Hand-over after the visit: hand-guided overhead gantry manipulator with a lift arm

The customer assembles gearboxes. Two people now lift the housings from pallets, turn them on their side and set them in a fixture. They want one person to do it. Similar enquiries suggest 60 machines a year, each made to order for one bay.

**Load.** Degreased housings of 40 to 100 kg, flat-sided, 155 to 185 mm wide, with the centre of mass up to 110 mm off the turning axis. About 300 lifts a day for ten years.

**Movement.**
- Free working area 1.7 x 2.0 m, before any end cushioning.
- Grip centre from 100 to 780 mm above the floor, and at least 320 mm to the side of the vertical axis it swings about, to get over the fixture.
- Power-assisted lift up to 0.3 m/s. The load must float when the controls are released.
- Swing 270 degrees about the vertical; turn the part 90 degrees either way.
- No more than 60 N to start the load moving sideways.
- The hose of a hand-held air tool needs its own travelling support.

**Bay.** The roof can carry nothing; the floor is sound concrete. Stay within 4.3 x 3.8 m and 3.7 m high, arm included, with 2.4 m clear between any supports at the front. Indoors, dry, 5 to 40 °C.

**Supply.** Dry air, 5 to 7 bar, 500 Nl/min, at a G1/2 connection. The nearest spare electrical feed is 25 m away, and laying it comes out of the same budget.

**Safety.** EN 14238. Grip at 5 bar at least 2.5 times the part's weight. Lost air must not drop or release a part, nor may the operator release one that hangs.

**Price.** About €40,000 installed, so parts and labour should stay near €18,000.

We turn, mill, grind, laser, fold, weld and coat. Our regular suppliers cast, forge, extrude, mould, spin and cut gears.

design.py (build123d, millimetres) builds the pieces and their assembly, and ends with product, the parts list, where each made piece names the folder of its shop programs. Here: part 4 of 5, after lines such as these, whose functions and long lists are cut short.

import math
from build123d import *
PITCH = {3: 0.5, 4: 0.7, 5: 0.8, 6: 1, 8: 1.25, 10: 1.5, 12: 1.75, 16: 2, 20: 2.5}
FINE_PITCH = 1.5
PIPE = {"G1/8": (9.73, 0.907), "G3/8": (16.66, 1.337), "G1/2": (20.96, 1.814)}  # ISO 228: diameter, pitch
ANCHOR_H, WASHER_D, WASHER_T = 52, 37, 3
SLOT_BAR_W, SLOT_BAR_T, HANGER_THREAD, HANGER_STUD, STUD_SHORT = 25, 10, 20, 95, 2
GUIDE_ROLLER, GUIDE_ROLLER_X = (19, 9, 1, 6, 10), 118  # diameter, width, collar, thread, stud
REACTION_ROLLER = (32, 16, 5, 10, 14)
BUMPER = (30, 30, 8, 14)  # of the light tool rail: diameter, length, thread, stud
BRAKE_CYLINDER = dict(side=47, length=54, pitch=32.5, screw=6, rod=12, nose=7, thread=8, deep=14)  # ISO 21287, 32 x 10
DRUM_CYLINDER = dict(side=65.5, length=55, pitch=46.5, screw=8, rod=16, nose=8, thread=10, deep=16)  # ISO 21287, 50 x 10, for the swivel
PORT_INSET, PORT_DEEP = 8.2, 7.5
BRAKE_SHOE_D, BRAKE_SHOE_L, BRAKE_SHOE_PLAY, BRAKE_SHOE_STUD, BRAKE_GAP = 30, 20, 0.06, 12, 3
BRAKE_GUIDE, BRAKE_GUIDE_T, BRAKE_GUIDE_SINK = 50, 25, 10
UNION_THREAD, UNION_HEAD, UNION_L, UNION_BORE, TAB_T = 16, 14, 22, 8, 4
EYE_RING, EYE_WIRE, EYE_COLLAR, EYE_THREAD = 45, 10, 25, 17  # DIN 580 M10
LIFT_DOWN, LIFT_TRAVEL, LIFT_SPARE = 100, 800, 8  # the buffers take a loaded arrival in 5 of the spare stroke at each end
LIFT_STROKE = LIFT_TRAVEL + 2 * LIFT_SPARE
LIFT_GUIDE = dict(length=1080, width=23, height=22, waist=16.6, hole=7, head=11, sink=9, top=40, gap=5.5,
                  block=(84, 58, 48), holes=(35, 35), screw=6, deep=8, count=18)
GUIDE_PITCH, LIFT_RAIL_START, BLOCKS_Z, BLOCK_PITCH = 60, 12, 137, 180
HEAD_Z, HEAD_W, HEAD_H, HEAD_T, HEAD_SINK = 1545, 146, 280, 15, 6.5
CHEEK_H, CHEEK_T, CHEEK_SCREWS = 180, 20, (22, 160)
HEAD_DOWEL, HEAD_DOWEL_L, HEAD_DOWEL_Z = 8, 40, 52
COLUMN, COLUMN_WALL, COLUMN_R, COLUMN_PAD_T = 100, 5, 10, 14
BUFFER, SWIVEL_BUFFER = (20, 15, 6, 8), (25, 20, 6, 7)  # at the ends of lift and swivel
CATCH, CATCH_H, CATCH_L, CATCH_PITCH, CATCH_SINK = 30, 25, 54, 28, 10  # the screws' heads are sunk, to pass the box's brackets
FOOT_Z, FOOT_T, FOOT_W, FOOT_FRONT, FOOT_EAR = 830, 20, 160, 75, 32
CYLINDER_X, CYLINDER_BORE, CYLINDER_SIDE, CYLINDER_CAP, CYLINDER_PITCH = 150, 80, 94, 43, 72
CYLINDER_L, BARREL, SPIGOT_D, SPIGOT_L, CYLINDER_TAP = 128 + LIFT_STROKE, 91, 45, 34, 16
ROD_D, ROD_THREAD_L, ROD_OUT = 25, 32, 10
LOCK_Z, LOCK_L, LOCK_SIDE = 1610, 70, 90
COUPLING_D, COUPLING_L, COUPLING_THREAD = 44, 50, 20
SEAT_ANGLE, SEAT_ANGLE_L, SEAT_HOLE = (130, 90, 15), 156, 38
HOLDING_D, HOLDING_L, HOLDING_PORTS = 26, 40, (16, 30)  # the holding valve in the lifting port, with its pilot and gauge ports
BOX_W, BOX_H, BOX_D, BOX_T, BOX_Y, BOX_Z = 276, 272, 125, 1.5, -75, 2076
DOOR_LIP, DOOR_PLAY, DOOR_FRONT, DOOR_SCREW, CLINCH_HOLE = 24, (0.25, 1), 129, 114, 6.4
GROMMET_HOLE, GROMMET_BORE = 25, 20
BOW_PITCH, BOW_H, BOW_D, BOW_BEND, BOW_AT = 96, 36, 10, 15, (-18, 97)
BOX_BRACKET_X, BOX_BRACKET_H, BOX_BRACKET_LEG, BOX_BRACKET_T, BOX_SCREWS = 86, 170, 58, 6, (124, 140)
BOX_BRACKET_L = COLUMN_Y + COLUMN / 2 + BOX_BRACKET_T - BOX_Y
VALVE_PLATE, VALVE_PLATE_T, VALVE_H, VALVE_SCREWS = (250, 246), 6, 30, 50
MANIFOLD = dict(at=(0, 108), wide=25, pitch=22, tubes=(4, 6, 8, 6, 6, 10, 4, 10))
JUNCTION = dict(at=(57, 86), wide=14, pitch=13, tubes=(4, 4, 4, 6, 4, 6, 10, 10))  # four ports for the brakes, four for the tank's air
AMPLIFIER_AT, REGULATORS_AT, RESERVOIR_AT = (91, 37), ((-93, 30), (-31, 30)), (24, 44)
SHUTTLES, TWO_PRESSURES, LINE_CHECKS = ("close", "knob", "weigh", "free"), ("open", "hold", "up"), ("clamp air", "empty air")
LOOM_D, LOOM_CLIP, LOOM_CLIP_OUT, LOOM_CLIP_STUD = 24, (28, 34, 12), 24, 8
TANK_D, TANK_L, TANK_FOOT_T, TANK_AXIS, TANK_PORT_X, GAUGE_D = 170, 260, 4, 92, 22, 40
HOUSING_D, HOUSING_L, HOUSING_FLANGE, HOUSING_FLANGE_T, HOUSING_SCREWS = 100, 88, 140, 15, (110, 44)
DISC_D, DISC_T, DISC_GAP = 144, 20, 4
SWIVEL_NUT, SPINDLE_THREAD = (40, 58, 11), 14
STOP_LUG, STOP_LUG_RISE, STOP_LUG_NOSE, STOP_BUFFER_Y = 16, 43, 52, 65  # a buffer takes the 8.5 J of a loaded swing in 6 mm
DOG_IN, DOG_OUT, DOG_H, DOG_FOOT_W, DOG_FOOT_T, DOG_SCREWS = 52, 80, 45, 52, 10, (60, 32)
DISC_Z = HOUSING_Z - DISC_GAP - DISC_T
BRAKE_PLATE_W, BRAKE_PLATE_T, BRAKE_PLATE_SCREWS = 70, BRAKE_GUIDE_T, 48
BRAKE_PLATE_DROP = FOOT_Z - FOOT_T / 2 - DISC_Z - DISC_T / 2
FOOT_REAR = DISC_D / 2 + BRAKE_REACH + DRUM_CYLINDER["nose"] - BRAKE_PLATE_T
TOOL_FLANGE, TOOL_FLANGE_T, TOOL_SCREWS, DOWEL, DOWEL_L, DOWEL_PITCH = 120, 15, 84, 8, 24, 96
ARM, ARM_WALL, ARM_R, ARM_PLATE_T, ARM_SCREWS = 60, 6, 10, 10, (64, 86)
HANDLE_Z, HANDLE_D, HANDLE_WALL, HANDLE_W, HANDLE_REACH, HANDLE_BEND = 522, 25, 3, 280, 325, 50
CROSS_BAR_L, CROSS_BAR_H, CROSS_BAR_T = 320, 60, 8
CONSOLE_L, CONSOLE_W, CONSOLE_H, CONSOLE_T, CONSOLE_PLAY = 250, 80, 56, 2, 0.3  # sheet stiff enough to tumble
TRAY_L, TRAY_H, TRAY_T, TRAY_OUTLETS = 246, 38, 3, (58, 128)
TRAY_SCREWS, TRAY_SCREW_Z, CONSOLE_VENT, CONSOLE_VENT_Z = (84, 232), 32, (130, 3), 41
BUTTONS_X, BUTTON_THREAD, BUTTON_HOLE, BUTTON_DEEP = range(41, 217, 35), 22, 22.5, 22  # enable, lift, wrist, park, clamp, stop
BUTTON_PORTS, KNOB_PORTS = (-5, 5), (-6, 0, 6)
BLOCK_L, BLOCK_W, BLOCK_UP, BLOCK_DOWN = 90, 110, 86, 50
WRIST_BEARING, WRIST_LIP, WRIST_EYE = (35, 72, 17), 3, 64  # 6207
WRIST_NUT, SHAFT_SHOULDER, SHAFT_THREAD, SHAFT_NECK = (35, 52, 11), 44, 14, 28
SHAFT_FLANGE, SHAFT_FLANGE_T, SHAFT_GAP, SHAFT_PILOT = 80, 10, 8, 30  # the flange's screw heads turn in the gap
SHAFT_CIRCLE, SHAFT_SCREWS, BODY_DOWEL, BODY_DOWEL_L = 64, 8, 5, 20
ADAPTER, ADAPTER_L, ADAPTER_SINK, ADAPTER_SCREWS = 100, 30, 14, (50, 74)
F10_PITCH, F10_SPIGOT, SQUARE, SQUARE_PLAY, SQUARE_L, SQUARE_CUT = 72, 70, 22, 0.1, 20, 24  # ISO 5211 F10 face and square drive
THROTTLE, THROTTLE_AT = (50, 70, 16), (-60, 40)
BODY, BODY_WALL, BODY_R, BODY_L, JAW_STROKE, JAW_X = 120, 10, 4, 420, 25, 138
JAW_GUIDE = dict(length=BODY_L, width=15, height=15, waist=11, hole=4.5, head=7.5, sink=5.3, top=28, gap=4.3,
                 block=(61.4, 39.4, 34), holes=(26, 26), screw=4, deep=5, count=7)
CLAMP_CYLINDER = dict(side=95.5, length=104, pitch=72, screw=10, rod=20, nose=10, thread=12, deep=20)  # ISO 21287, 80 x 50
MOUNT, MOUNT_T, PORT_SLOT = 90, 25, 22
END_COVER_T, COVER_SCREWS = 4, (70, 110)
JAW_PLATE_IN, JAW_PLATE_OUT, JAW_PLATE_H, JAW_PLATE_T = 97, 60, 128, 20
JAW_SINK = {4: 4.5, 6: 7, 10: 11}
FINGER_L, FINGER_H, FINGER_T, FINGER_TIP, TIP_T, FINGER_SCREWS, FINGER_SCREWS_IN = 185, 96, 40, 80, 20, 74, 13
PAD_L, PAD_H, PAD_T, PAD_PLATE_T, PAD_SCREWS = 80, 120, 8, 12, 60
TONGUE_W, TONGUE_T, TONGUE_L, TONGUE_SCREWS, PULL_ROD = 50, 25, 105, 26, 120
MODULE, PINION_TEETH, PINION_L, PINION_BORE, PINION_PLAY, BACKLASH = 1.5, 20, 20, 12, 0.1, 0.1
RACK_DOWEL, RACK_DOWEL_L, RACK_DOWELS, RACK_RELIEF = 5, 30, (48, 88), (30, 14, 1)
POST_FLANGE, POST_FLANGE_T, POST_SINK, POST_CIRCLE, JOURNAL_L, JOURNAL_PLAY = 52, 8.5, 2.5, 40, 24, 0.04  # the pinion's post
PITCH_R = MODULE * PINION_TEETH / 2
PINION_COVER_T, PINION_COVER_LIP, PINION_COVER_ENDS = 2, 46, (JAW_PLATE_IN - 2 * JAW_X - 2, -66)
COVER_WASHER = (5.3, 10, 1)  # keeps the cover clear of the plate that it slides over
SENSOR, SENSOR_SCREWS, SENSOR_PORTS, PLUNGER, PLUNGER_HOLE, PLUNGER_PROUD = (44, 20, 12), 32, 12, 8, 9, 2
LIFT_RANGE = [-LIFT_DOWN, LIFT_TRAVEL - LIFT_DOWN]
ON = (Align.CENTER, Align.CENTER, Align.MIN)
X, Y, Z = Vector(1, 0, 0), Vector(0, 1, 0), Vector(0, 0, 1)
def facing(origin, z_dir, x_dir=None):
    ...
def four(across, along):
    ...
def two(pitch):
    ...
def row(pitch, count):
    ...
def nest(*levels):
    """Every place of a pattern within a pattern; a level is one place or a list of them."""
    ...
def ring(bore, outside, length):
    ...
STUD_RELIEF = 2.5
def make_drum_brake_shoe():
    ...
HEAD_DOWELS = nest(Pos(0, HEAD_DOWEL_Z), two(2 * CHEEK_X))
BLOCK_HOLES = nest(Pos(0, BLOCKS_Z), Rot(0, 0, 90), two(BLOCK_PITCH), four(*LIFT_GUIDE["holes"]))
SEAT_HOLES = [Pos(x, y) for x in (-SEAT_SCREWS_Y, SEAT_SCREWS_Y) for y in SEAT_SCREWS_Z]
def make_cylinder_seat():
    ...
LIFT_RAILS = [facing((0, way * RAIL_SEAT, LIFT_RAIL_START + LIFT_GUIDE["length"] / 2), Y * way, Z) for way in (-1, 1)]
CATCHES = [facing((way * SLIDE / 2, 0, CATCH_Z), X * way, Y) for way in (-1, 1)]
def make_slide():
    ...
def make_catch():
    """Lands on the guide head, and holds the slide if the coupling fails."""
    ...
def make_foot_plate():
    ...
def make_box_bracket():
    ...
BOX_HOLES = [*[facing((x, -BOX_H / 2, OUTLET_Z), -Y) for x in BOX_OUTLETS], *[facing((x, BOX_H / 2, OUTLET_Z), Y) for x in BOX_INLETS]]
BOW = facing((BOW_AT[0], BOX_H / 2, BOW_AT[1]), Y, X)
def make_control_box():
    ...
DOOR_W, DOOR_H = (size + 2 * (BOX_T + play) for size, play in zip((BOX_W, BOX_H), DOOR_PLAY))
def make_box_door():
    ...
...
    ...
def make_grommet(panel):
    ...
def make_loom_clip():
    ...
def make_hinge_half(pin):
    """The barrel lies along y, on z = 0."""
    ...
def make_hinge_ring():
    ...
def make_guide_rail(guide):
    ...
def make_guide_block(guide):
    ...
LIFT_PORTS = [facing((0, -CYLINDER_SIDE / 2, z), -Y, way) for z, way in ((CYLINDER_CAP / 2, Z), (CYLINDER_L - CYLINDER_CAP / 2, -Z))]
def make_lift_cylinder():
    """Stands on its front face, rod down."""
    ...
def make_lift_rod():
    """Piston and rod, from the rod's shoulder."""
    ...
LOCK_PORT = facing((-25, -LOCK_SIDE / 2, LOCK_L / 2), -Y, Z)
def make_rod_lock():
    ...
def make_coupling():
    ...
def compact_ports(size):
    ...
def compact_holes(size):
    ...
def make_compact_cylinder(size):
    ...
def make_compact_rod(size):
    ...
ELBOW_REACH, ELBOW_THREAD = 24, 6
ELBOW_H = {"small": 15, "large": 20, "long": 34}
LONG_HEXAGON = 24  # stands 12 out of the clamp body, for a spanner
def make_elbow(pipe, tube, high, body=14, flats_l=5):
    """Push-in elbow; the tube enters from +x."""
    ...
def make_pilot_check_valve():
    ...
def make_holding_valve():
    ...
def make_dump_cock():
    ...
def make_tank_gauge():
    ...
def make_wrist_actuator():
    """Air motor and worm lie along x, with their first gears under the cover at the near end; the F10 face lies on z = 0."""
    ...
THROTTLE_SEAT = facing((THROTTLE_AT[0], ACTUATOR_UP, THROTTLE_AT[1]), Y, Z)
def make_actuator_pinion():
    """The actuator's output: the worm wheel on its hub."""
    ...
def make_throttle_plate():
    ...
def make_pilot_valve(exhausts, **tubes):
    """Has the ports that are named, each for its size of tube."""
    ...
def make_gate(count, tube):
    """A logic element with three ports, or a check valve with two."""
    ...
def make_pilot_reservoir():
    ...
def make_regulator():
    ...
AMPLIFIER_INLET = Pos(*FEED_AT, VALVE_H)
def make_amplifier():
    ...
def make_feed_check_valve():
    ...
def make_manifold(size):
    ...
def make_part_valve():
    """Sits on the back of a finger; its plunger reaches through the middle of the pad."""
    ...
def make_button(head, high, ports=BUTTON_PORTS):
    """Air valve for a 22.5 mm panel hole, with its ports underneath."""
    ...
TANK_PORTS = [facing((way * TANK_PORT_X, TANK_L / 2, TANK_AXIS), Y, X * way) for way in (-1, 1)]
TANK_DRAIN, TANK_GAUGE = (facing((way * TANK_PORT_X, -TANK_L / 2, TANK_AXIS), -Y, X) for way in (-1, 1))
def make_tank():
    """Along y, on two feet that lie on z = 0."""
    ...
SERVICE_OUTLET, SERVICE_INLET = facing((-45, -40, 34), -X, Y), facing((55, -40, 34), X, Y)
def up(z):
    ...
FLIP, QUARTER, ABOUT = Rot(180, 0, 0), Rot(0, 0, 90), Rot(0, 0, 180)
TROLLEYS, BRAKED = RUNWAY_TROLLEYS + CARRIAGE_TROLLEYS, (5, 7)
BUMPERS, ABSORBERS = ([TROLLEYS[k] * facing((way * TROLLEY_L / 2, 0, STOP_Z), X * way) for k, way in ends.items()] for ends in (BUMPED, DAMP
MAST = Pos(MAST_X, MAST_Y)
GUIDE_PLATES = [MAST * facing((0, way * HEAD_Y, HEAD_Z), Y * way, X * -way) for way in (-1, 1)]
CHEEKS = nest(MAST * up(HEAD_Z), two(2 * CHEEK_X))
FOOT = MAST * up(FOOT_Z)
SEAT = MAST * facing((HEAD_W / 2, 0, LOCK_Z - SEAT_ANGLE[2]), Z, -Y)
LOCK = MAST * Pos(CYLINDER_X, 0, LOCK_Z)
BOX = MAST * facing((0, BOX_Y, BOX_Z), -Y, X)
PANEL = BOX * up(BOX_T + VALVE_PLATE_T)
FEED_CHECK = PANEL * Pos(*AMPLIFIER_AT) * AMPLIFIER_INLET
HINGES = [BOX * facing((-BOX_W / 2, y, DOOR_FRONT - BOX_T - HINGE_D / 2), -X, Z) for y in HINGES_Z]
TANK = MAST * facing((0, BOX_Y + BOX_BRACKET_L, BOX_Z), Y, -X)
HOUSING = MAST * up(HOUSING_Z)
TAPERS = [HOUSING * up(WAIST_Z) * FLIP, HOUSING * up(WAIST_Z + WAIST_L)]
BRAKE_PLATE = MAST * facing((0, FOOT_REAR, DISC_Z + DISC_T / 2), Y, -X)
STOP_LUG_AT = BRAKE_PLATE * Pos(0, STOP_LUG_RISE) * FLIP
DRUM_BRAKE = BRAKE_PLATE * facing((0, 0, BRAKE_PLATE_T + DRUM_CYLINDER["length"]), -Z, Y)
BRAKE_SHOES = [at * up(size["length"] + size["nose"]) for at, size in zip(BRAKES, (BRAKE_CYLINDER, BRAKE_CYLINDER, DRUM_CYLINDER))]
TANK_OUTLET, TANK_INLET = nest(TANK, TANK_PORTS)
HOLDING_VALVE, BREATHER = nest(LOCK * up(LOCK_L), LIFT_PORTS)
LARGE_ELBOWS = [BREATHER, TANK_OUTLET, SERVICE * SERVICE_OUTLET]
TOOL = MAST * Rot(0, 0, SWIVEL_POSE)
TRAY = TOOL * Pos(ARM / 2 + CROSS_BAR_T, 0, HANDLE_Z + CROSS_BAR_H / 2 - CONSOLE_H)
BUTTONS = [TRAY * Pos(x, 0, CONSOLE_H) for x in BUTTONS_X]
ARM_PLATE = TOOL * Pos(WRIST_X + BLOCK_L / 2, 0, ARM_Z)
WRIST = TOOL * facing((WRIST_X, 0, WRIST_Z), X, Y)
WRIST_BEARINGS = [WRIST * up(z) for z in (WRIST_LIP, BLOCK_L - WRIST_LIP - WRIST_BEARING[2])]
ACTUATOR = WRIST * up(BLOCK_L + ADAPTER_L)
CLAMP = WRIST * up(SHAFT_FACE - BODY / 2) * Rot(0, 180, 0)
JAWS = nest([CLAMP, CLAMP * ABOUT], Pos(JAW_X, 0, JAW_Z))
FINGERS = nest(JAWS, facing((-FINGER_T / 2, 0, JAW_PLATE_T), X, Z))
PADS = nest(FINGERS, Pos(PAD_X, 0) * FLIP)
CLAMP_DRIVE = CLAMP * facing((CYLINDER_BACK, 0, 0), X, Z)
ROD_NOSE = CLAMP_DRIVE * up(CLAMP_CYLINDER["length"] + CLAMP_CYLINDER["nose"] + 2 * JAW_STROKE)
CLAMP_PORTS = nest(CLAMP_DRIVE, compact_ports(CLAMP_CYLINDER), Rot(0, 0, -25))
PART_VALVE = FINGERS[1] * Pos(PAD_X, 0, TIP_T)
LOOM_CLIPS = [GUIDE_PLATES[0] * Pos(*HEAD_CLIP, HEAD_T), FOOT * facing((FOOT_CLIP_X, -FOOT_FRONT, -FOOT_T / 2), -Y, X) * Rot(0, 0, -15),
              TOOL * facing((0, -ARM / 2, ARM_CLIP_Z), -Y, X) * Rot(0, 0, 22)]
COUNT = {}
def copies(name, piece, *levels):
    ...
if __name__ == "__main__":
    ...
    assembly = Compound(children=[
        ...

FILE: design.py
        *copies("Head dowel", make_rod(HEAD_DOWEL, HEAD_DOWEL_L, ON), [GUIDE_PLATES[0], GUIDE_PLATES[1] * up(COLUMN_PAD_T)], up(HEAD_T - HEAD_DOWEL_L), HEAD_DOWELS),  # Head dowel
        *copies("Lift buffer", make_buffer(*BUFFER), CHEEKS, [FLIP, up(CHEEK_H)]),  # Lift buffer
        *copies("Lift block", make_guide_block(LIFT_GUIDE), GUIDE_PLATES, Pos(0, BLOCKS_Z, -LIFT_GUIDE["top"]), QUARTER, two(BLOCK_PITCH)),  # Lift block
        *copies("Lift block screw", make_cap_screw(6, 16), GUIDE_PLATES, up(HEAD_T - HEAD_SINK), BLOCK_HOLES),  # Lift block screw
        *copies("Cylinder seat", make_cylinder_seat(), SEAT),  # Cylinder seat
        *copies("Seat screw", make_cap_screw(10, 35), SEAT, facing((0, SEAT_ANGLE[2], 0), Y, -X), SEAT_HOLES),  # Seat screw
        *copies("Rod lock", make_rod_lock(), LOCK),  # Rod lock
        *copies("Lock elbow", make_elbow("G1/8", 4, ELBOW_H["small"]), LOCK, LOCK_PORT),  # Lock elbow
        *copies("Lock screw", make_cap_screw(10, 100), LOCK, up(-SEAT_ANGLE[2]), four(CYLINDER_PITCH, CYLINDER_PITCH), FLIP),  # Lock screw
        *copies("Lift cylinder", make_lift_cylinder(), LOCK, up(LOCK_L)),  # Lift cylinder
        *copies("Lift rod", make_lift_rod(), LOCK, up(-ROD_OUT - LIFT_SPARE - LIFT_RANGE[1])),  # Lift rod
        *copies("Large elbow", make_elbow("G3/8", 10, ELBOW_H["large"], 20), LARGE_ELBOWS),  # Large elbow
        *copies("Holding valve", make_holding_valve(), HOLDING_VALVE),  # Holding valve
        *copies("Burst valve", make_elbow("G3/8", 10, ELBOW_H["large"], 22), HOLDING_VALVE, up(HOLDING_L)),  # Burst valve
        *copies("Coupling", make_coupling(), FOOT, Pos(CYLINDER_X, 0)),  # Coupling
        *copies("Rod nut", make_thin_nut(20), FOOT, Pos(CYLINDER_X, 0, COUPLING_L)),  # Rod nut
        *copies("Slide", make_slide(), FOOT),  # Slide
        *copies("Foot plate", make_foot_plate(), FOOT, up(-FOOT_T)),  # Foot plate
        *copies("Lift rail", make_guide_rail(LIFT_GUIDE), FOOT, LIFT_RAILS),  # Lift rail
        *copies("Lift rail screw", make_cap_screw(6, 20), FOOT, LIFT_RAILS, up(LIFT_GUIDE["height"] - LIFT_GUIDE["sink"]), row(GUIDE_PITCH, LIFT_GUIDE["count"])),  # Lift rail screw
        *copies("Catch", make_catch(), FOOT, CATCHES),  # Catch
        *copies("Catch screw", make_cap_screw(8, 30), FOOT, CATCHES, up(CATCH - CATCH_SINK), two(CATCH_PITCH)),  # Catch screw
        *copies("Box bracket", make_box_bracket(), MAST, [facing((way * BOX_BRACKET_X, BOX_Y + BOX_BRACKET_L / 2, BOX_Z), X * -way, Y) for way in (-1, 1)]),  # Box bracket
        *copies("Control box", make_control_box(), BOX),  # Control box
        *copies("Box door", make_box_door(), BOX, up(DOOR_FRONT), FLIP),  # Box door
        *copies("Hinge pin half", make_hinge_half(pin=True), HINGES),  # Hinge pin half
        *copies("Hinge socket half", make_hinge_half(pin=False), HINGES),  # Hinge socket half
        *copies("Hinge ring", make_hinge_ring(), HINGES),  # Hinge ring
        *copies("Door nut", make_clinch_nut(), BOX, facing((BOX_W / 2 - BOX_T, 0, DOOR_SCREW), -X)),  # Door nut
        *copies("Door screw", make_button_screw(5, 10), BOX, facing((DOOR_W / 2, 0, DOOR_SCREW), X)),  # Door screw
        *copies("Box grommet", make_grommet(BOX_T), BOX, BOX_HOLES),  # Box grommet
        *copies("Box handle", make_bow_handle(), BOX, BOW),  # Box handle
        *copies("Box handle screw", make_button_screw(5, 10), BOX, BOW, up(-BOX_T), two(BOW_PITCH), FLIP),  # Box handle screw
        *copies("Valve plate", make_valve_plate(), BOX, up(BOX_T)),  # Valve plate
        *copies("Box screw", make_cap_screw(6, 16), PANEL, four(*BOX_SCREWS)),  # Box screw
        *copies("Manifold", make_manifold(MANIFOLD), PANEL, Pos(*MANIFOLD["at"])),  # Manifold
        *copies("Junction block", make_manifold(JUNCTION), PANEL, Pos(*JUNCTION["at"])),  # Junction block
        *copies("Regulator", make_regulator(), PANEL, [Pos(*at) for at in REGULATORS_AT]),  # Regulator
        *copies("Amplifier", make_amplifier(), PANEL, Pos(*AMPLIFIER_AT)),  # Amplifier
        *copies("Feed check valve", make_feed_check_valve(), FEED_CHECK),  # Feed check valve
        *copies("Pilot reservoir", make_pilot_reservoir(), PANEL, on_panel("reservoir")),  # Pilot reservoir
        *copies("Selector valve", make_pilot_valve(1, P=6, A=6, on=4, off=4), PANEL, on_panel("selector")),  # Selector valve
        *copies("Weighing valve", make_pilot_valve(0, P=4, A=4, on=4), PANEL, on_panel("weighing")),  # Weighing valve
        *copies("Lock valve", make_pilot_valve(1, P=4, A=4, on=4), PANEL, on_panel("first lock", "second lock")),  # Lock valve
        *copies("Sensing valve", make_pilot_valve(2, P=4, A=4, B=4, on=4), PANEL, on_panel("sensing")),  # Sensing valve
        *copies("Grip valve", make_pilot_valve(1, P=4, A=4, on=4), PANEL, on_panel("grip")),  # Grip valve
        *copies("Clamp valve", make_pilot_valve(2, P=6, A=6, B=6, on=4, off=4), PANEL, on_panel("clamp")),  # Clamp valve
        *copies("Wrist valve", make_pilot_valve(2, P=8, A=8, B=8, on=4, off=4), PANEL, on_panel("wrist")),  # Wrist valve
        *copies("Brake valve", make_pilot_valve(1, P=6, A=6, on=4), PANEL, on_panel("brake")),  # Brake valve
        *copies("Stop valve", make_pilot_valve(2, P=10, A=10, B=4, on=4), PANEL, on_panel("stop")),  # Stop valve
        *copies("Shuttle valve", make_gate(3, 4), PANEL, on_panel(*SHUTTLES)),  # Shuttle valve
        *copies("Two pressure valve", make_gate(3, 4), PANEL, on_panel(*TWO_PRESSURES)),  # Two pressure valve
        *copies("Line check valve", make_gate(2, 6), PANEL, on_panel(*LINE_CHECKS)),  # Line check valve
        *copies("Valve screw", make_cap_screw(4, 35), PANEL, up(VALVE_H), VALVE_HOLES),  # Valve screw
        *copies("Air tank", make_tank(), TANK),  # Air tank
        *copies("Check valve", make_elbow("G3/8", 10, ELBOW_H["large"], 22), TANK_INLET),  # Check valve
        *copies("Dump cock", make_dump_cock(), TANK, TANK_DRAIN),  # Dump cock
        *copies("Tank gauge", make_tank_gauge(), TANK, TANK_GAUGE),  # Tank gauge
        *copies("Tank bolt", make_hex_bolt(6, 10), TANK, up(TANK_FOOT_T), four(*BOX_SCREWS)),  # Tank bolt
        *copies("Swivel housing", make_swivel_housing(), HOUSING),  # Swivel housing
        *copies("Housing screw", make_cap_screw(10, 45), FOOT, four(*HOUSING_SCREWS)),  # Housing screw
        *copies("Taper cup", make_taper_cup(), TAPERS),  # Taper cup
        *copies("Taper cone", make_taper_cone(), TAPERS),  # Taper cone
        *copies("Shaft seal", make_shaft_seal(), HOUSING),  # Shaft seal
        *copies("Brake plate", make_brake_plate(), BRAKE_PLATE),  # Brake plate
        *copies("Brake plate screw", make_cap_screw(10, 40), BRAKE_PLATE, Pos(0, BRAKE_PLATE_DROP, BRAKE_PLATE_T), two(BRAKE_PLATE_SCREWS)),  # Brake plate screw
        *copies("Stop lug", make_stop_lug(), STOP_LUG_AT),  # Stop lug
        *copies("Swivel buffer", make_buffer(*SWIVEL_BUFFER), STOP_LUG_AT, [facing((way * STOP_LUG / 2, 0, FOOT_REAR - STOP_BUFFER_Y), X * way) for way in (1, -1)]),  # Swivel buffer
        *copies("Drum brake cylinder", make_compact_cylinder(DRUM_CYLINDER), DRUM_BRAKE),  # Drum brake cylinder
        *copies("Drum brake rod", make_compact_rod(DRUM_CYLINDER), DRUM_BRAKE),  # Drum brake rod
        *copies("Drum brake shoe", make_drum_brake_shoe(), BRAKE_SHOES[2]),  # Drum brake shoe
        *copies("Drum brake screw", make_cap_screw(8, 30), BRAKE_PLATE, up(BRAKE_GUIDE_SINK), four(DRUM_CYLINDER["pitch"], DRUM_CYLINDER["pitch"]), FLIP),  # Drum brake screw
        *copies("Spindle", make_spindle(), TOOL, up(DISC_Z)),  # Spindle
        *copies("Spindle nut", make_locknut(*SWIVEL_NUT), TOOL, up(DISC_Z + SPINDLE_SHOULDER + SPINDLE_SEAT)),  # Spindle nut
        *copies("Stop dog", make_stop_dog(), TOOL, up(DISC_Z + DISC_T)),  # Stop dog
        *copies("Dog screw", make_cap_screw(8, 25), TOOL, up(DISC_Z + DISC_T + DOG_FOOT_T), DOG_HOLES),  # Dog screw
        *copies("Flange dowel", make_rod(DOWEL, DOWEL_L, ON), TOOL, up(DISC_Z - DOWEL_L / 2), two(DOWEL_PITCH)),  # Flange dowel
        *copies("Tool flange", make_tool_flange(), TOOL, up(DISC_Z - TOOL_FLANGE_T)),  # Tool flange
        *copies("Flange screw", make_cap_screw(12, 30), TOOL, up(DISC_Z - TOOL_FLANGE_T), four(TOOL_SCREWS, TOOL_SCREWS), FLIP),  # Flange screw
        *copies("Arm", make_arm(), TOOL, up(ARM_Z)),  # Arm
        *copies("Arm plug", make_cap_screw(6, 8), TOOL, up(ARM_Z), ARM_PLUGS),  # Arm plug
        *copies("Arm plate", make_arm_plate(), ARM_PLATE, up(-ARM_PLATE_T)),  # Arm plate
        *copies("Arm screw", make_cap_screw(8, 25), ARM_PLATE, four(*ARM_SCREWS)),  # Arm screw
        *copies("Handle bar", make_handle_bar(), TOOL, facing((ARM / 2, 0, HANDLE_Z), X, Y)),  # Handle bar
        *copies("Handle", make_handle(), TOOL, Pos(ARM / 2 + CROSS_BAR_T, 0, HANDLE_Z)),  # Handle
        *copies("Console tray", make_console_tray(), TRAY),  # Console tray
        *copies("Console cover", make_console_cover(), TRAY, up(CONSOLE_H), FLIP),  # Console cover
        *copies("Console screw", make_button_screw(3, 6), TRAY, [facing((x, way * CONSOLE_W / 2, TRAY_SCREW_Z), Y * way) for way in (-1, 1) for x in TRAY_SCREWS]),  # Console screw
        *copies("Console grommet", make_grommet(TRAY_T), TRAY, [Pos(x, 0, TRAY_T) for x in TRAY_OUTLETS]),  # Console grommet
        *copies("Button", make_button(24, 20), BUTTONS[0]),  # Button
        *copies("Lift knob", make_button(24, 20, KNOB_PORTS), BUTTONS[1]),  # Lift knob
        *copies("Wrist knob", make_button(24, 20, KNOB_PORTS), BUTTONS[2]),  # Wrist knob
        *copies("Park button", make_button(24, 20), BUTTONS[3]),  # Park button
        *copies("Clamp knob", make_button(24, 20, KNOB_PORTS), BUTTONS[4]),  # Clamp knob
        *copies("Stop button", make_button(32, 26), BUTTONS[5]),  # Stop button
        *copies("Button nut", make_nut(BUTTON_THREAD, 26, 2.5), BUTTONS, up(-CONSOLE_T), FLIP),  # Button nut
        *copies("Wrist block", make_wrist_block(), WRIST),  # Wrist block
        *copies("Wrist outer ring", make_bearing_ring(WRIST_BEARING, outer=True), WRIST_BEARINGS),  # Wrist outer ring
        *copies("Wrist inner ring", make_bearing_ring(WRIST_BEARING, outer=False), WRIST_BEARINGS),  # Wrist inner ring
        *copies("Outer spacer", make_outer_spacer(), WRIST, up(WRIST_LIP + WRIST_BEARING[2])),  # Outer spacer
        *copies("Inner spacer", make_inner_spacer(), WRIST, up(WRIST_LIP + WRIST_BEARING[2])),  # Inner spacer
        *copies("Wrist shaft", make_wrist_shaft(), WRIST),  # Wrist shaft
        *copies("Wrist nut", make_locknut(*WRIST_NUT), WRIST, up(BLOCK_L - WRIST_LIP)),  # Wrist nut
        *copies("Actuator adapter", make_actuator_adapter(), WRIST, up(BLOCK_L)),  # Actuator adapter
        *copies("Wrist actuator", make_wrist_actuator(), ACTUATOR),  # Wrist actuator
        *copies("Actuator pinion", make_actuator_pinion(), ACTUATOR),  # Actuator pinion
        *copies("Actuator screw", make_cap_screw(10, 30), WRIST, up(BLOCK_L + ADAPTER_SINK), four(F10_PITCH, F10_PITCH), FLIP),  # Actuator screw
        *copies("Adapter screw", make_cap_screw(10, 45), ACTUATOR, ADAPTER_HOLES),  # Adapter screw
        *copies("Throttle plate", make_throttle_plate(), ACTUATOR, THROTTLE_SEAT),  # Throttle plate
        *copies("Throttle screw", make_cap_screw(5, 25), ACTUATOR, THROTTLE_SEAT, up(THROTTLE[2]), two(VALVE_SCREWS)),  # Throttle screw
        *copies("Clamp body", make_clamp_body(), CLAMP),  # Clamp body
        *copies("Body screw", make_cap_screw(6, 20), WRIST, up(-SHAFT_GAP), SHAFT_HOLES),  # Body screw
        *copies("Body dowel", make_rod(BODY_DOWEL, BODY_DOWEL_L, ON), WRIST, up(-SHAFT_GAP - BODY_DOWEL_L), SHAFT_DOWELS),  # Body dowel
        *copies("End cover", make_end_cover(), CLAMP, BODY_ENDS),  # End cover
        *copies("End cover screw", make_cap_screw(5, 12), CLAMP, BODY_ENDS, up(END_COVER_T), four(*COVER_SCREWS)),  # End cover screw
        *copies("Cylinder mount", make_cylinder_mount(), CLAMP_DRIVE, up(-MOUNT_T)),  # Cylinder mount
        *copies("Mount screw", make_cap_screw(12, 70), CLAMP_DRIVE, up(-MOUNT_T - TONGUE_W), FLIP),  # Mount screw
        *copies("Clamp cylinder", make_compact_cylinder(CLAMP_CYLINDER), CLAMP_DRIVE),  # Clamp cylinder
        *copies("Clamp rod", make_compact_rod(CLAMP_CYLINDER), CLAMP_DRIVE, up(2 * JAW_STROKE)),  # Clamp rod
        *copies("Clamp cylinder screw", make_cap_screw(10, 40), CLAMP_DRIVE, up(-MOUNT_T), four(CLAMP_CYLINDER["pitch"], CLAMP_CYLINDER["pitch"]), FLIP),  # Clamp cylinder screw
        *copies("Clamp elbow", make_elbow("G1/8", 6, ELBOW_H["long"], flats_l=LONG_HEXAGON), CLAMP_PORTS[0]),  # Clamp elbow
        *copies("Pilot check valve", make_pilot_check_valve(), CLAMP_PORTS[1]),  # Pilot check valve
        *copies("Pull rod", make_rod(12, PULL_ROD), ROD_NOSE, up(PULL_ROD - CLAMP_CYLINDER["deep"] + 2)),  # Pull rod
        *copies("Pull nut", make_nut(12), [ROD_NOSE, *[CLAMP * facing((JAW_X + way * TONGUE_W / 2, 0, 0), X * way, Z) for way in (-1, 1)]]),  # Pull nut
        *copies("Jaw rail", make_guide_rail(JAW_GUIDE), CLAMP, JAW_RAILS),  # Jaw rail
        *copies("Jaw rail screw", make_cap_screw(4, 20), CLAMP, JAW_RAILS, up(JAW_GUIDE["height"] - JAW_GUIDE["sink"]), row(GUIDE_PITCH, JAW_GUIDE["count"])),  # Jaw rail screw
        *copies("Jaw block", make_guide_block(JAW_GUIDE), JAWS, up(-JAW_GUIDE["top"]), JAW_BLOCKS),  # Jaw block
        *copies("Jaw plate", make_jaw_plate(), JAWS),  # Jaw plate
        *copies("Jaw block screw", make_cap_screw(4, 20), JAWS, up(JAW_PLATE_T - JAW_SINK[4]), JAW_BLOCK_HOLES),  # Jaw block screw
        *copies("Drive tongue", make_drive_tongue(), JAWS),  # Drive tongue
        *copies("Tongue screw", make_cap_screw(10, 25), JAWS, up(JAW_PLATE_T - JAW_SINK[10]), two(TONGUE_SCREWS)),  # Tongue screw
        *copies("Rack", make_rack(), JAWS, Pos(-JAW_X, PITCH_R)),  # Rack
        *copies("Rack screw", make_cap_screw(6, 30), JAWS, up(JAW_PLATE_T - JAW_SINK[6]), RACK_HOLES),  # Rack screw
        *copies("Rack dowel", make_rod(RACK_DOWEL, RACK_DOWEL_L, ON), JAWS, up(-RACK_DOWEL_L / 2), RACK_PINS),  # Rack dowel
        *copies("Pinion post", make_pinion_post(), CLAMP, PINION_POST),  # Pinion post
        *copies("Pinion", make_pinion(), CLAMP, PINION_POST, up(POST_FLANGE_T + PINION_PLAY)),  # Pinion
        *copies("Pinion screw", make_cap_screw(4, 10), CLAMP, PINION_POST, up(POST_FLANGE_T - JAW_SINK[4]), POST_HOLES),  # Pinion screw
        *copies("Pinion circlip", make_circlip(), CLAMP, PINION_POST, up(POST_CLIP)),  # Pinion circlip
        *copies("Cover washer", ring(*COVER_WASHER), JAWS[0], up(JAW_PLATE_T), PINION_COVER_HOLES),  # Cover washer
        *copies("Pinion cover", make_pinion_cover(), JAWS[0], up(JAW_PLATE_T + COVER_WASHER[2] + PINION_COVER_T) * FLIP),  # Pinion cover
        *copies("Pinion cover screw", make_button_screw(5, 10), JAWS[0], up(JAW_PLATE_T + COVER_WASHER[2] + PINION_COVER_T), PINION_COVER_HOLES),  # Pinion cover screw
        *copies("Finger", make_finger(), FINGERS),  # Finger
        *copies("Finger screw", make_cap_screw(10, 30), JAWS, FINGER_HOLES, up(-JAW_SINK[10])),  # Finger screw
        *copies("Pad plate", make_pad_plate(), PADS),  # Pad plate
        *copies("Jaw pad", make_jaw_pad(), PADS, up(PAD_PLATE_T)),  # Jaw pad
        *copies("Pad screw", make_cap_screw(6, 30), FINGERS, Pos(PAD_X, 0, TIP_T), two(PAD_SCREWS)),  # Pad screw
        *copies("Part valve", make_part_valve(), PART_VALVE),  # Part valve
        *copies("Part valve screw", make_cap_screw(4, 20), PART_VALVE, up(SENSOR[2]), two(SENSOR_SCREWS)),  # Part valve screw
        *copies("Loom clip", make_loom_clip(), LOOM_CLIPS),  # Loom clip
    ])

    # ------------------------------------------------------------ names of copies

    def share(k, parts, *pieces):
        """The k-th of so many equal shares of each piece's copies."""
        return [f"{p}-{n + 1}" for p in pieces for n in range(k * COUNT[p] // parts, (k + 1) * COUNT[p] // parts)]

    def every(*pieces):
        return share(0, 1, *pieces)

    def pick(piece, *numbers):
        return [f"{piece}-{n}" for n in numbers]

    def trolleys(*numbers):
        return [copy for k in numbers for copy in share(k, len(TROLLEYS), "Trolley plate", "Axle", "Wheel", "Wheel bearing", "Circlip",
                                                        "Bore circlip", "Guide roller", "Reaction roller", "Lug bolt", "Lug nut")]

    def point(frame, x=0, y=0, z=0):
        return (frame * Pos(x, y, z)).position

    def heading(frame, way=Z):
        return point(frame, *way) - frame.position

    # ------------------------------------------------------------ pieces

    def made(material, finish, *names):
        return {name: {"folder": name.lower().replace(" ", "_"), "material": material, "finish": finish} for name in names}

    def standard(size, *names, finish="blackened steel"):
        return {name: {"bought": size, "finish": finish} for name in names}

    def unit(bought, material, finish, grams, *threads):
        return {"bought": bought, "material": material, "finish": finish, "grams": grams, "threads": [t for group in threads for t in group]}

    def thread(size, length, places=up(0), male=False):
        d, pitch = PIPE[size] if size in PIPE else size if isinstance(size, tuple) else (size, PITCH[size])
        return [{"male": male, "d": d, "pitch": pitch, "from": at.position, "to": point(at, z=-length)} for at in nest(places)]

    def stud(size, length, places=up(0)):
        return thread(size, length, places, male=True)

    def buffer(size, grams, kind, material):
        return unit(f"{kind} buffer {size[0]} x {size[1]}, 80 Shore A, with one steel stud M{size[2]} x {size[3]}", material, "black rubber", grams, stud(*size[2:]))

    def guide_pieces(name, guide, bought, rail_grams, block_grams):
        return {f"{name} rail": unit(bought, "bearing steel", "ground steel", rail_grams),
                f"{name} block": unit(bought, "bearing steel", "blackened steel", block_grams,
                                      thread(guide["screw"], guide["deep"], nest(up(guide["top"]), four(*guide["holes"]))))}

    def compact_pieces(name, size, bought, body_grams, rod_grams):
        return {f"{name} cylinder": unit(bought, "aluminium", ANODISED, body_grams, thread(size["screw"], 2 * size["screw"], compact_holes(size)),
                                         thread("G1/8", PORT_DEEP, compact_ports(size))),
                f"{name} rod": unit(bought, "stainless steel", "stainless steel", rod_grams, thread(size["thread"], size["deep"], up(size["length"] + size["nose"])))}

    STEEL, ALUMINIUM = "mild steel S235", "aluminium 6061-T6"
    BLUE, WHITE, DARK, ZINC, ANODISED = "#0a6fcf paint", "#f2f2ee paint", "#565c66 paint", "zinc steel", "anodised aluminium"
    LIFT_CYLINDER = f"ISO 15552 low-friction air cylinder 80 x {LIFT_STROKE}, cushioned, rod {ROD_OUT + LOCK_L} out with {ROD_THREAD_L} of thread, pulls 2268 N at 5 bar"
    WRIST_ACTUATOR = "air-motor rotary actuator 0.2 kW with self-locking worm gear and end stops, 180 degrees, 130 N m at 5 bar, ISO 5211 F10"
    ABSORBER = "hydraulic shock absorber 30 x 60 stroke, self-compensating, 150 J, spring return, stud M8"
    HOSE_CARRIER, TAPER, BALL, HINGE = ("hose trolley for enclosed track, saddle 80", "taper roller bearing 32008, 40 x 68 x 19",
                                        "sealed ball bearing 6207-2RS, 35 x 72 x 17", "weld-on bullet hinge 10 x 40, 12 kg a pair")
    SPOOL_VALVES = {"Selector": "3/3 valve, closed centre, with two throttles", "Weighing": "2/2 poppet valve, normally closed",
                    "Lock": "3/2 sequence valve, normally closed, set to 1.5 bar", "Sensing": "5/2 sequence valve, set to 2.2 bar",
                    "Grip": "3/2 sequence valve, normally closed, set to 4.5 bar", "Clamp": "5/3 valve, closed centre, with throttles",
                    "Wrist": "5/3 valve, exhaust centre", "Brake": "3/2 valve, normally open", "Stop": "5/2 soft-start valve, spring return below 3.5 bar"}
    GATE_VALVES = {"Shuttle": "OR element", "Two pressure": "AND element", "Line check": "non-return valve"}
    pieces = {
        **made(STEEL, BLUE, "Base plate", "Post", "Gusset", "Cap plate", "Side flange", "Side web", "Cross flange", "Cross web", "Clamp plate", "Inlet plate"),

        **made(STEEL, WHITE, "Frame bar", "Side bar", "Trestle leg", "Trestle top", "Head bar", "Carriage hanger", "Carriage tow arm", "Neck", "Neck flange",
               "Column flange", "Column", "Column pad", "Box bracket", "Cylinder seat", "Brake plate", "Tool flange", "Arm", "Arm plate", "Handle bar",
               "Handle", "Console tray", "Foot plate", "Stop lug"),
        **made("structural steel S355", BLUE, "Top plate"),
        **made("structural steel S355", ZINC, "Runway shoe"),
        **made(STEEL, "#8b8d88 paint", "Slide"),
        **made(STEEL, "black paint", "End cap"),
        **made(STEEL, ZINC, "Hanger yoke", "Beam clip", "Slot bar", "Bridge shoe", "Brake bracket", "Wire anchor", "Wire arm", "Hose tab",
               "Bridge tow arm", "Stop spacer", "Catch", "Drive tongue"),
        **made("steel DC01", WHITE, "Control box", "Box door", "Console cover", "Pinion cover"),
        **made("steel C45", "blackened steel", "Axle", "Spindle", "Wrist shaft", "Inner spacer", "Outer spacer", "Rack", "Pinion post", "Stop dog",
               "Brake shoe", "Drum brake shoe"),
        **made("steel C45", WHITE, "Swivel housing"),
        **made("aluminium 6063-T6", ANODISED, "Runway", "Bridge rail", "Tool rail"),
        **made(ALUMINIUM, ANODISED, "Trolley plate", "Packer", "Valve plate", "Jaw plate", "Finger", "Pad plate", "Cylinder mount", "Brake guide"),
        **made(ALUMINIUM, WHITE, "Guide plate", "Guide cheek", "Wrist block"),
        **made(ALUMINIUM, DARK, "Actuator adapter", "Clamp body", "End cover"),
        **made("acetal (POM)", "white plastic", "Wheel"),
        **made("phosphor bronze", "bronze", "Pinion"),
        **made("rubber NBR", "#d0d0d0 rubber", "Jaw pad"),
        **standard("ISO7089 M20", "Anchor washer", finish=ZINC),
        **standard("ISO7089 M5", "Cover washer", finish=ZINC),
        **standard("ISO4032 M20", "Anchor nut", "Upper stud nut", "Lower stud nut", "Hanger nut", finish=ZINC),
        **standard("ISO4035 M20", "Hanger lock nut", finish=ZINC),
        **standard("ISO4035 M20x1.5", "Rod nut"),
        **standard("ISO4032 M16", "Stop nut", "Tie nut", finish=ZINC),
        **standard("ISO4032 M12", "Cap nut", "Pull nut"),
        **standard("ISO7040 M12", "Lug nut", finish=ZINC),
        **standard("ROD M20x510", "Long stud"),
        **standard("ROD M20x400", "Short stud"),
        **standard("ROD M20x95 8.8", "Hanger stud", finish=ZINC),
        **standard("ROD M16x875", "Tie rod"),
        **standard("ROD M12x120", "Pull rod"),
        **standard("ISO4017 M16x120", "Stop bolt", finish=ZINC),
        **standard("ISO4017 M12x45", "Lug bolt", "Clip bolt", finish=ZINC),
        **standard("ISO4017 M12x40", "Cap bolt", finish=ZINC),
        **standard("ISO4017 M6x10", "Tank bolt", finish=ZINC),
        **standard("ISO7380 M10x25", "End cap screw", finish=ZINC),
        **standard("ISO7380 M5x10", "Door screw", "Box handle screw", "Pinion cover screw"),
        **standard("ISO7380 M3x6", "Console screw"),
        **standard("ISO4762 M12x70", "Mast screw", "Mount screw"),
        **standard("ISO4762 M12x30", "Flange screw"),
        **standard("ISO4762 M10x100", "Lock screw"),
        **standard("ISO4762 M10x45", "Adapter screw", "Housing screw"),
        **standard("ISO4762 M10x40", "Brake plate screw", "Clamp cylinder screw"),
        **standard("ISO4762 M10x35", "Seat screw"),
        **standard("ISO4762 M10x30", "Actuator screw", "Finger screw"),
        **standard("ISO4762 M10x25", "Runway screw", "Bridge screw", "Tongue screw"),
        **standard("ISO4762 M10x20", "Tow screw"),
        **standard("ISO4762 M8x45", "Rear cheek screw"),
        **standard("ISO4762 M8x30", "Front cheek screw", "Catch screw", "Drum brake screw"),
        **standard("ISO4762 M8x25", "Arm screw", "Dog screw"),
        **standard("ISO4762 M6x30", "Rack screw", "Pad screw"),
        **standard("ISO4762 M6x25", "Brake guide screw"),
        **standard("ISO4762 M6x20", "Lift rail screw", "Body screw"),
        **standard("ISO4762 M6x16", "Box screw", "Lift block screw"),
        **standard("ISO4762 M6x12", "Service screw", "Brake screw"),
        **standard("ISO4762 M6x8", "Arm plug"),
        **standard("ISO4762 M5x25", "Throttle screw"),
        **standard("ISO4762 M5x12", "End cover screw"),
        **standard("ISO4762 M4x35", "Valve screw"),
        **standard("ISO4762 M4x20", "Jaw rail screw", "Jaw block screw", "Part valve screw"),
        **standard("ISO4762 M4x10", "Pinion screw"),
        **standard("ISO2338 10x20", "Beam pin", finish="steel"),
        **standard("ISO2338 8x40", "Head dowel", finish="steel"),
        **standard("ISO2338 8x24", "Flange dowel", finish="steel"),
        **standard("ISO2338 5x20", "Body dowel", finish="steel"),
        **standard("ISO2338 5x30", "Rack dowel", finish="steel"),
        **standard("CLINCH M5", "Door nut", finish=ZINC),
        **standard("BEARING 6201", "Wheel bearing", finish="steel"),
        "Rope ferrule": unit("pressed ferrule EN 13411-3 for 6 mm wire rope", "aluminium", "aluminium", 7),
        "Anchor": unit("bonded anchor stud M20, drawn above the floor only", "steel", "blackened steel", 130, stud(20, ANCHOR_H, up(ANCHOR_H))),
        **dict.fromkeys(("Sling eye", "Wire eye"), unit("eye bolt DIN580 M10, 230 kg, steel C15E, zinc-plated", "steel", ZINC, 95, stud(10, EYE_THREAD))),
        "Slot nut": unit("square slide-in nut M10, 25 x 25 x 10", "mild steel", ZINC, 43, thread(10, SLOT_BAR_T, up(SLOT_BAR_T))),
        **dict.fromkeys(("Circlip", "Pinion circlip"), {**unit("shaft circlip DIN 471 12 x 1, groove 11.5 x 1.1", "spring steel", "blackened steel", 0.5), "flexible": True}),
        "Bore circlip": {**unit("bore circlip DIN 472 32 x 1.2, groove 33.7 x 1.3", "spring steel", "blackened steel", 2.3), "flexible": True},
        "Guide roller": unit("polyamide-tyred stud roller 19 x 9, ball bearing, M6", "steel", "white plastic", 14, stud(*GUIDE_ROLLER[3:])),
        "Reaction roller": unit("steel stud roller 32 x 16, needle bearing, M10, 8 kN static", "steel", "blackened steel", 105, stud(*REACTION_ROLLER[3:])),
        "Bumper": buffer(BUMPER, 40, "rubber", "rubber NR"),
        "Absorber": unit(ABSORBER, "steel", "blackened steel", 360, stud(*BUMPER[2:])),
        "Absorber rod": unit(ABSORBER, "chromed steel C45", "chrome", 90),
        "Brake pad": unit("moulded brake lining, disc 26 x 5, friction 0.6", "phenolic laminate", "dark grey plastic", 5),
        "Lift buffer": buffer(BUFFER, 11, "polyurethane", "TPU"),
        "Swivel buffer": buffer(SWIVEL_BUFFER, 19, "polyurethane", "TPU"),
        "Hose carrier": unit(HOSE_CARRIER, "PA6", "black plastic", 230),
        "Hose saddle": unit(HOSE_CARRIER, "PA6", "#f09a1a plastic", 55),
        "Carrier hook": unit(HOSE_CARRIER, "PA6", "black plastic", 5),
        **compact_pieces("Brake", BRAKE_CYLINDER, "compact air cylinder 32 x 10, spring return, inside thread M8, 450 N at 6 bar", 261, 38),
        **compact_pieces("Drum brake", DRUM_CYLINDER, "compact air cylinder 50 x 10, spring return, inside thread M10, 1130 N at 6 bar", 480, 70),
        **compact_pieces("Clamp", CLAMP_CYLINDER, "compact air cylinder 80 x 50, inside thread M12, pulls 2827 N at 6 bar", 1506, 226),
        "Brake elbow": unit("push-in elbow G1/8, 4 mm tube, 10 bar", "brass", "black plastic", 12, stud("G1/8", ELBOW_THREAD)),
        "Lock elbow": unit("push-in elbow G1/8 with quick exhaust, 4 mm tube, 10 bar", "brass", "black plastic", 16, stud("G1/8", ELBOW_THREAD)),
        "Loom clip": unit("hose guide ring 28 with a stud M6", "PA6", "black plastic", 8, stud(6, LOOM_CLIP_STUD)),
        "Clamp elbow": unit("extended push-in swivel elbow G1/8, 6 mm tube, 10 bar", "brass", "black plastic", 30, stud("G1/8", ELBOW_THREAD)),
        "Pilot check valve": unit("pilot-operated check valve with hand bleed, extended banjo G1/8, 6 mm tube, 4 mm pilot, 10 bar", "brass", "black plastic", 55,
                                  stud("G1/8", ELBOW_THREAD)),
        "Holding valve": unit("pilot-operated check valve G3/8 with gauge port and hand bleed, 10 bar", "brass", "black plastic", 130, stud("G3/8", ELBOW_THREAD),
                              thread("G3/8", PORT_DEEP, up(HOLDING_L))),
        "Burst valve": unit("hose-burst valve, elbow G3/8, 10 mm tube, shuts at 600 Nl/min, 10 bar", "brass", "black plastic", 50, stud("G3/8", ELBOW_THREAD)),
        "Dump cock": unit("mini ball valve G3/8 with silencer, 10 bar", "brass", "nickel", 80, stud("G3/8", ELBOW_THREAD)),
        "Tank gauge": unit("pressure gauge 40, back entry G1/8, 0 to 10 bar", "brass", "black plastic", 60, stud("G1/8", ELBOW_THREAD)),
        "Large elbow": unit("push-in elbow G3/8, 10 mm tube, 10 bar", "brass", "black plastic", 34, stud("G3/8", ELBOW_THREAD)),
        "Check valve": unit("push-in elbow G3/8 with a non-return valve, 10 mm tube, 10 bar", "brass", "black plastic", 45, stud("G3/8", ELBOW_THREAD)),
        "Bulkhead union": unit("push-in bulkhead union M16x1, 10 mm tube, 10 bar", "brass", "nickel", 40, stud((UNION_THREAD, 1), UNION_L)),
        "Union nut": unit("bulkhead nut M16x1, 19 across flats", "brass", "nickel", 5, thread((UNION_THREAD, 1), 5, up(5))),
        "Runway coil": {**unit("self-retracting polyurethane coil hose 10 x 7, 32 turns, 10 bar", "TPU", "#1467b8 plastic", 230), "flexible": True},
        "Bridge coil": {**unit("self-retracting polyurethane coil hose 10 x 7 with a bonded 4 mm pilot line, 24 turns, 10 bar", "TPU", "#1467b8 plastic", 220), "flexible": True},
        "Service unit": unit("air service unit G1/2: shut-off valve and filter-regulator, 10 bar", "aluminium", "dark grey paint", 900,
                             thread("G3/8", 12, SERVICE_OUTLET), thread("G1/2", 12, SERVICE_INLET)),
        **guide_pieces("Lift", LIFT_GUIDE, "profile rail and carriage 25, standard, 1080 long, 26.5 kN", 3470, 510),
        **guide_pieces("Jaw", JAW_GUIDE, "profile rail and carriage 15, standard, 420 long, 11.4 kN", 610, 180),
        "Lift cylinder": unit(LIFT_CYLINDER, "aluminium", ANODISED, 6000, thread("G3/8", 10, LIFT_PORTS),
                              thread(10, CYLINDER_TAP, nest([FLIP, up(CYLINDER_L)], four(CYLINDER_PITCH, CYLINDER_PITCH)))),
        "Lift rod": unit(LIFT_CYLINDER, "chromed steel C45", "chrome", 3800, stud((20, FINE_PITCH), ROD_THREAD_L)),
        "Rod lock": unit("spring-closed rod lock for bore 80, holds 3000 N, opens at 3 bar", "aluminium", "brass", 1600, thread("G1/8", PORT_DEEP, LOCK_PORT)),
        "Coupling": unit("floating rod coupling M20x1.5", "steel", "blackened steel", 560, stud((20, FINE_PITCH), COUPLING_THREAD),
                         thread((20, FINE_PITCH), COUPLING_THREAD + 4, up(COUPLING_L))),
        "Hinge pin half": unit(HINGE, STEEL, "black paint", 14),
        "Hinge socket half": unit(HINGE, STEEL, "black paint", 9),
        "Hinge ring": unit(HINGE, "brass", "brass", 0.5),
        **{name: unit(f"push-in bushing with a barb, hole {GROMMET_HOLE}, bore {GROMMET_BORE}, {panel} mm panel", "TPE", "black rubber", 2)
           for name, panel in (("Box grommet", BOX_T), ("Console grommet", TRAY_T))},
        "Box handle": unit("bow handle 96 x 10, two threads M5", "aluminium", WHITE, 32, thread(5, 12, nest(two(BOW_PITCH), FLIP))),
        "Manifold": unit("air manifold with eight push-in ports, 10 bar", "aluminium", ANODISED, 350),
        "Junction block": unit("air junction block with two galleries of four push-in ports, 10 bar", "aluminium", ANODISED, 110),
        "Regulator": unit("precision pilot air regulator with gauge, 0.1 to 8 bar", "aluminium", "dark grey paint", 190),
        "Amplifier": unit("air volume booster 1:1 with relief, and with fill and exhaust throttles, 10 bar", "aluminium", ANODISED, 260,
                          thread("G3/8", PORT_DEEP, AMPLIFIER_INLET)),
        "Feed check valve": unit("straight push-in fitting G3/8 with a non-return valve, 10 mm tube, 10 bar", "brass", "nickel", 55, stud("G3/8", ELBOW_THREAD)),
        "Pilot reservoir": unit("pilot air reservoir 40 cm3, five push-in ports, 10 bar", "aluminium", ANODISED, 90),
        **{f"{name} valve": unit(f"air-piloted {kind}, push-in ports, 10 bar", "aluminium", ANODISED, 85) for name, kind in SPOOL_VALVES.items()},
        **{f"{name} valve": unit(f"pneumatic {kind}, push-in ports, 10 bar", "PA6", "black plastic", 30) for name, kind in GATE_VALVES.items()},
        "Air tank": unit("air reservoir 5 litres with feet, 11 bar", "steel", WHITE, 3600, thread("G3/8", 10, [*TANK_PORTS, TANK_DRAIN]), thread("G1/8", 10, TANK_GAUGE)),
        "Taper cup": unit(TAPER, "bearing steel 100Cr6", "ground steel", 89),
        "Taper cone": unit(TAPER, "bearing steel 100Cr6", "ground steel", 181),
        "Shaft seal": unit("rotary shaft seal 50 x 72 x 8, type A, nbr", "rubber NBR", "black rubber", 30),
        "Spindle nut": unit("self-locking bearing nut M40x1.5", "steel", ZINC, 110, thread((SWIVEL_NUT[0], FINE_PITCH), SWIVEL_NUT[2], up(SWIVEL_NUT[2]))),
        "Wrist nut": unit("self-locking bearing nut M35x1.5", "steel", ZINC, 90, thread((WRIST_NUT[0], FINE_PITCH), WRIST_NUT[2], up(WRIST_NUT[2]))),
        **{name: unit(f"panel air valve {kind}, M22x1, 10 bar", "PA6", finish, 28, stud((BUTTON_THREAD, 1), BUTTON_DEEP)) for name, kind, finish in (
            ("Button", "3/2 with push head, normally closed", "black plastic"),
            *[(f"{name} knob", "5/3 with a self-centring knob", "black plastic") for name in ("Lift", "Wrist", "Clamp")],
            ("Park button", "3/2 with latching push head, normally open", "black plastic"),
            ("Stop button", "3/2 with latching mushroom head, normally open", "#701612 plastic"))},
        "Button nut": unit("hex lock nut M22x1, 26 across flats, 2.5 high", "brass", "nickel", 4, thread((BUTTON_THREAD, 1), 2.5, up(2.5))),
        "Wrist outer ring": unit(BALL, "bearing steel 100Cr6", "ground steel", 190),
        "Wrist inner ring": unit(BALL, "bearing steel 100Cr6", "ground steel", 100),
        "Wrist actuator": unit(WRIST_ACTUATOR, "aluminium", "#4a4c4e paint", 5900, thread(10, 17, nest(FLIP, four(F10_PITCH, F10_PITCH))),
                               thread(5, 11, nest(THROTTLE_SEAT, two(VALVE_SCREWS)))),
        "Actuator pinion": unit(WRIST_ACTUATOR, "steel", "blackened steel", 1500),
        "Throttle plate": unit("speed control plate with two one-way air throttles, 8 mm tube", "aluminium", WHITE, 130),
        "Part valve": unit("plunger air valve 3/2, 4 mm tube, 10 bar", "aluminium", "black paint", 30),
    }
    pieces["Spindle"]["threads"] = stud((SWIVEL_NUT[0], FINE_PITCH), SPINDLE_THREAD, up(SPINDLE_SHOULDER + SPINDLE_SEAT + SPINDLE_THREAD))
    pieces["Wrist shaft"]["threads"] = stud((WRIST_NUT[0], FINE_PITCH), SHAFT_THREAD, up(SHAFT_THREAD_END))
    for name, size in (("Brake shoe", BRAKE_CYLINDER), ("Drum brake shoe", DRUM_CYLINDER)):
        pieces[name]["threads"] = stud(size["thread"], BRAKE_SHOE_STUD - STUD_RELIEF, up(-STUD_RELIEF))

    # ------------------------------------------------------------ what moves as one

    BRAKE_NAMES, BRAKE_HOSTS = ("bridge brake", "carriage brake", "swivel brake"), ("bridge", "carriage", "slide")
    CARRIER_NAMES = ("runway carrier", "first carrier", "second carrier", "third carrier")
    JAW_PIECES = ("Jaw block", "Jaw plate", "Jaw block screw", "Drive tongue", "Tongue screw", "Rack", "Rack screw", "Rack dowel", "Finger", "Finger screw",
                  "Pad plate", "Jaw pad", "Pad screw")
    PANEL_PIECES = ("Manifold", "Junction block", "Regulator", "Amplifier", "Pilot reservoir", *[f"{name} valve" for name in (*SPOOL_VALVES, *GATE_VALVES)])
    BUTTON_PIECES = ("Button", "Lift knob", "Wrist knob", "Park button", "Clamp knob", "Stop button")
    ABSORBER_NAMES = [f"absorber {k + 1}" for k in range(len(ABSORBERS))]

    def brake(k, *parts):
        return share(k, 2, *[f"Brake {part}" for part in parts]) if k < 2 else every(*[f"Drum brake {part}" for part in parts])

    bodies = {
        "frame": every("Base plate"),
        "tool rail": ["Tool rail-1", *pick("Bumper", 1, 2), *trolleys(0, 1), *share(0, 3, "Bridge shoe", "Bridge screw"), *pick("Slot bar", 7, 8),
                      *share(2, 5, "End cap", "End cap screw")],
        "bridge": [*every("Bridge rail", "Tie rod", "Tie nut", "Wire arm", "Hose tab", "Bridge tow arm", "Tow screw", "Bridge coil"), *trolleys(2, 3, 4, 5),
                   *every("Bridge shoe")[2:], *every("Bridge screw")[4:], *every("Slot bar")[8:], *pick("Wire eye", 3, 4), *share(0, 2, "Absorber"),
                   "Brake bracket-1", *brake(0, "cylinder", "screw", "guide", "guide screw"), "Brake elbow-1", *every("End cap")[6:], *every("End cap screw")[6:],
                   *every("Stop spacer")[8:], *pick("Bulkhead union", 2, 3), *pick("Union nut", 2, 3)],
        "carriage": [*every("Frame bar", "Side bar", "Trestle leg", "Trestle top", "Head bar", "Carriage hanger", "Carriage tow arm", "Neck", "Neck flange", "Packer",
                            "Mast screw", "Column flange", "Column", "Column pad", "Guide plate", "Guide cheek", "Front cheek screw", "Rear cheek screw", "Lift buffer",
                            "Lift block", "Lift block screw", "Cylinder seat", "Seat screw", "Rod lock", "Lock elbow", "Lock screw", "Lift cylinder", "Box bracket",
                            "Control box", "Box door", "Hinge pin half", "Hinge socket half", "Hinge ring", "Door nut", "Door screw", "Box grommet", "Valve plate",
                            "Box screw", *PANEL_PIECES, "Valve screw", "Air tank", "Check valve", "Tank bolt", "Dump cock", "Tank gauge", "Head dowel",
                            "Holding valve", "Burst valve", "Feed check valve", "Box handle", "Box handle screw"),
                     *trolleys(6, 7, 8, 9), *share(1, 2, "Absorber"), "Brake bracket-2", *brake(1, "cylinder", "screw", "guide", "guide screw"), "Brake elbow-2",
                     "Bulkhead union-4", "Union nut-4", *every("Large elbow")[:2], "Loom clip-1"],
        "slide": [*every("Slide", "Foot plate", "Lift rail", "Lift rail screw", "Catch", "Catch screw", "Lift rod", "Coupling", "Rod nut", "Swivel housing",
                         "Housing screw", "Taper cup", "Shaft seal", "Brake plate", "Brake plate screw", "Stop lug", "Swivel buffer"),
                  *brake(2, "cylinder", "screw"), "Brake elbow-3", "Loom clip-2"],
        "arm": [*every("Spindle", "Taper cone", "Spindle nut", "Stop dog", "Dog screw", "Flange dowel", "Tool flange", "Flange screw", "Arm", "Arm plate", "Arm screw",
                       "Handle bar", "Handle", "Console tray", "Console cover", "Console screw", "Console grommet", *BUTTON_PIECES, "Button nut",
                       "Wrist block", "Wrist outer ring", "Outer spacer", "Actuator adapter", "Adapter screw", "Wrist actuator", "Actuator screw",
                       "Throttle plate", "Throttle screw", "Arm plug"), "Loom clip-3"],
        "clamp": every("Wrist shaft", "Wrist inner ring", "Inner spacer", "Wrist nut", "Actuator pinion", "Clamp body", "Body screw", "End cover",
                       "End cover screw", "Jaw rail", "Jaw rail screw", "Body dowel", "Pinion post", "Pinion screw", "Pinion circlip"),
        "near jaw": [*share(0, 2, *JAW_PIECES), *every("Clamp rod", "Pull rod", "Pull nut", "Cover washer", "Pinion cover", "Pinion cover screw")],
        "far jaw": [*share(1, 2, *JAW_PIECES), *every("Cylinder mount", "Mount screw", "Clamp cylinder", "Clamp cylinder screw", "Clamp elbow",
                                                     "Pilot check valve", "Part valve", "Part valve screw")],
        "pinion": every("Pinion"),
        **{name: [*brake(k, "rod", "shoe"), *share(k, 3, "Brake pad")] for k, name in enumerate(BRAKE_NAMES)},
        **{name: [rod] for name, rod in zip(ABSORBER_NAMES, every("Absorber rod"))},
        **{name: share(k, 4, "Hose carrier", "Hose saddle") + every("Carrier hook") * (k == 0) for k, name in enumerate(CARRIER_NAMES)},
    }

    # ------------------------------------------------------------ welds, press fits, snaps and glue

    def join(how, these, those):
        """Pairs two lists of copies evenly."""
        count = max(len(these), len(those))
        return [[these[k * len(these) // count], those[k * len(those) // count], how] for k in range(count)]
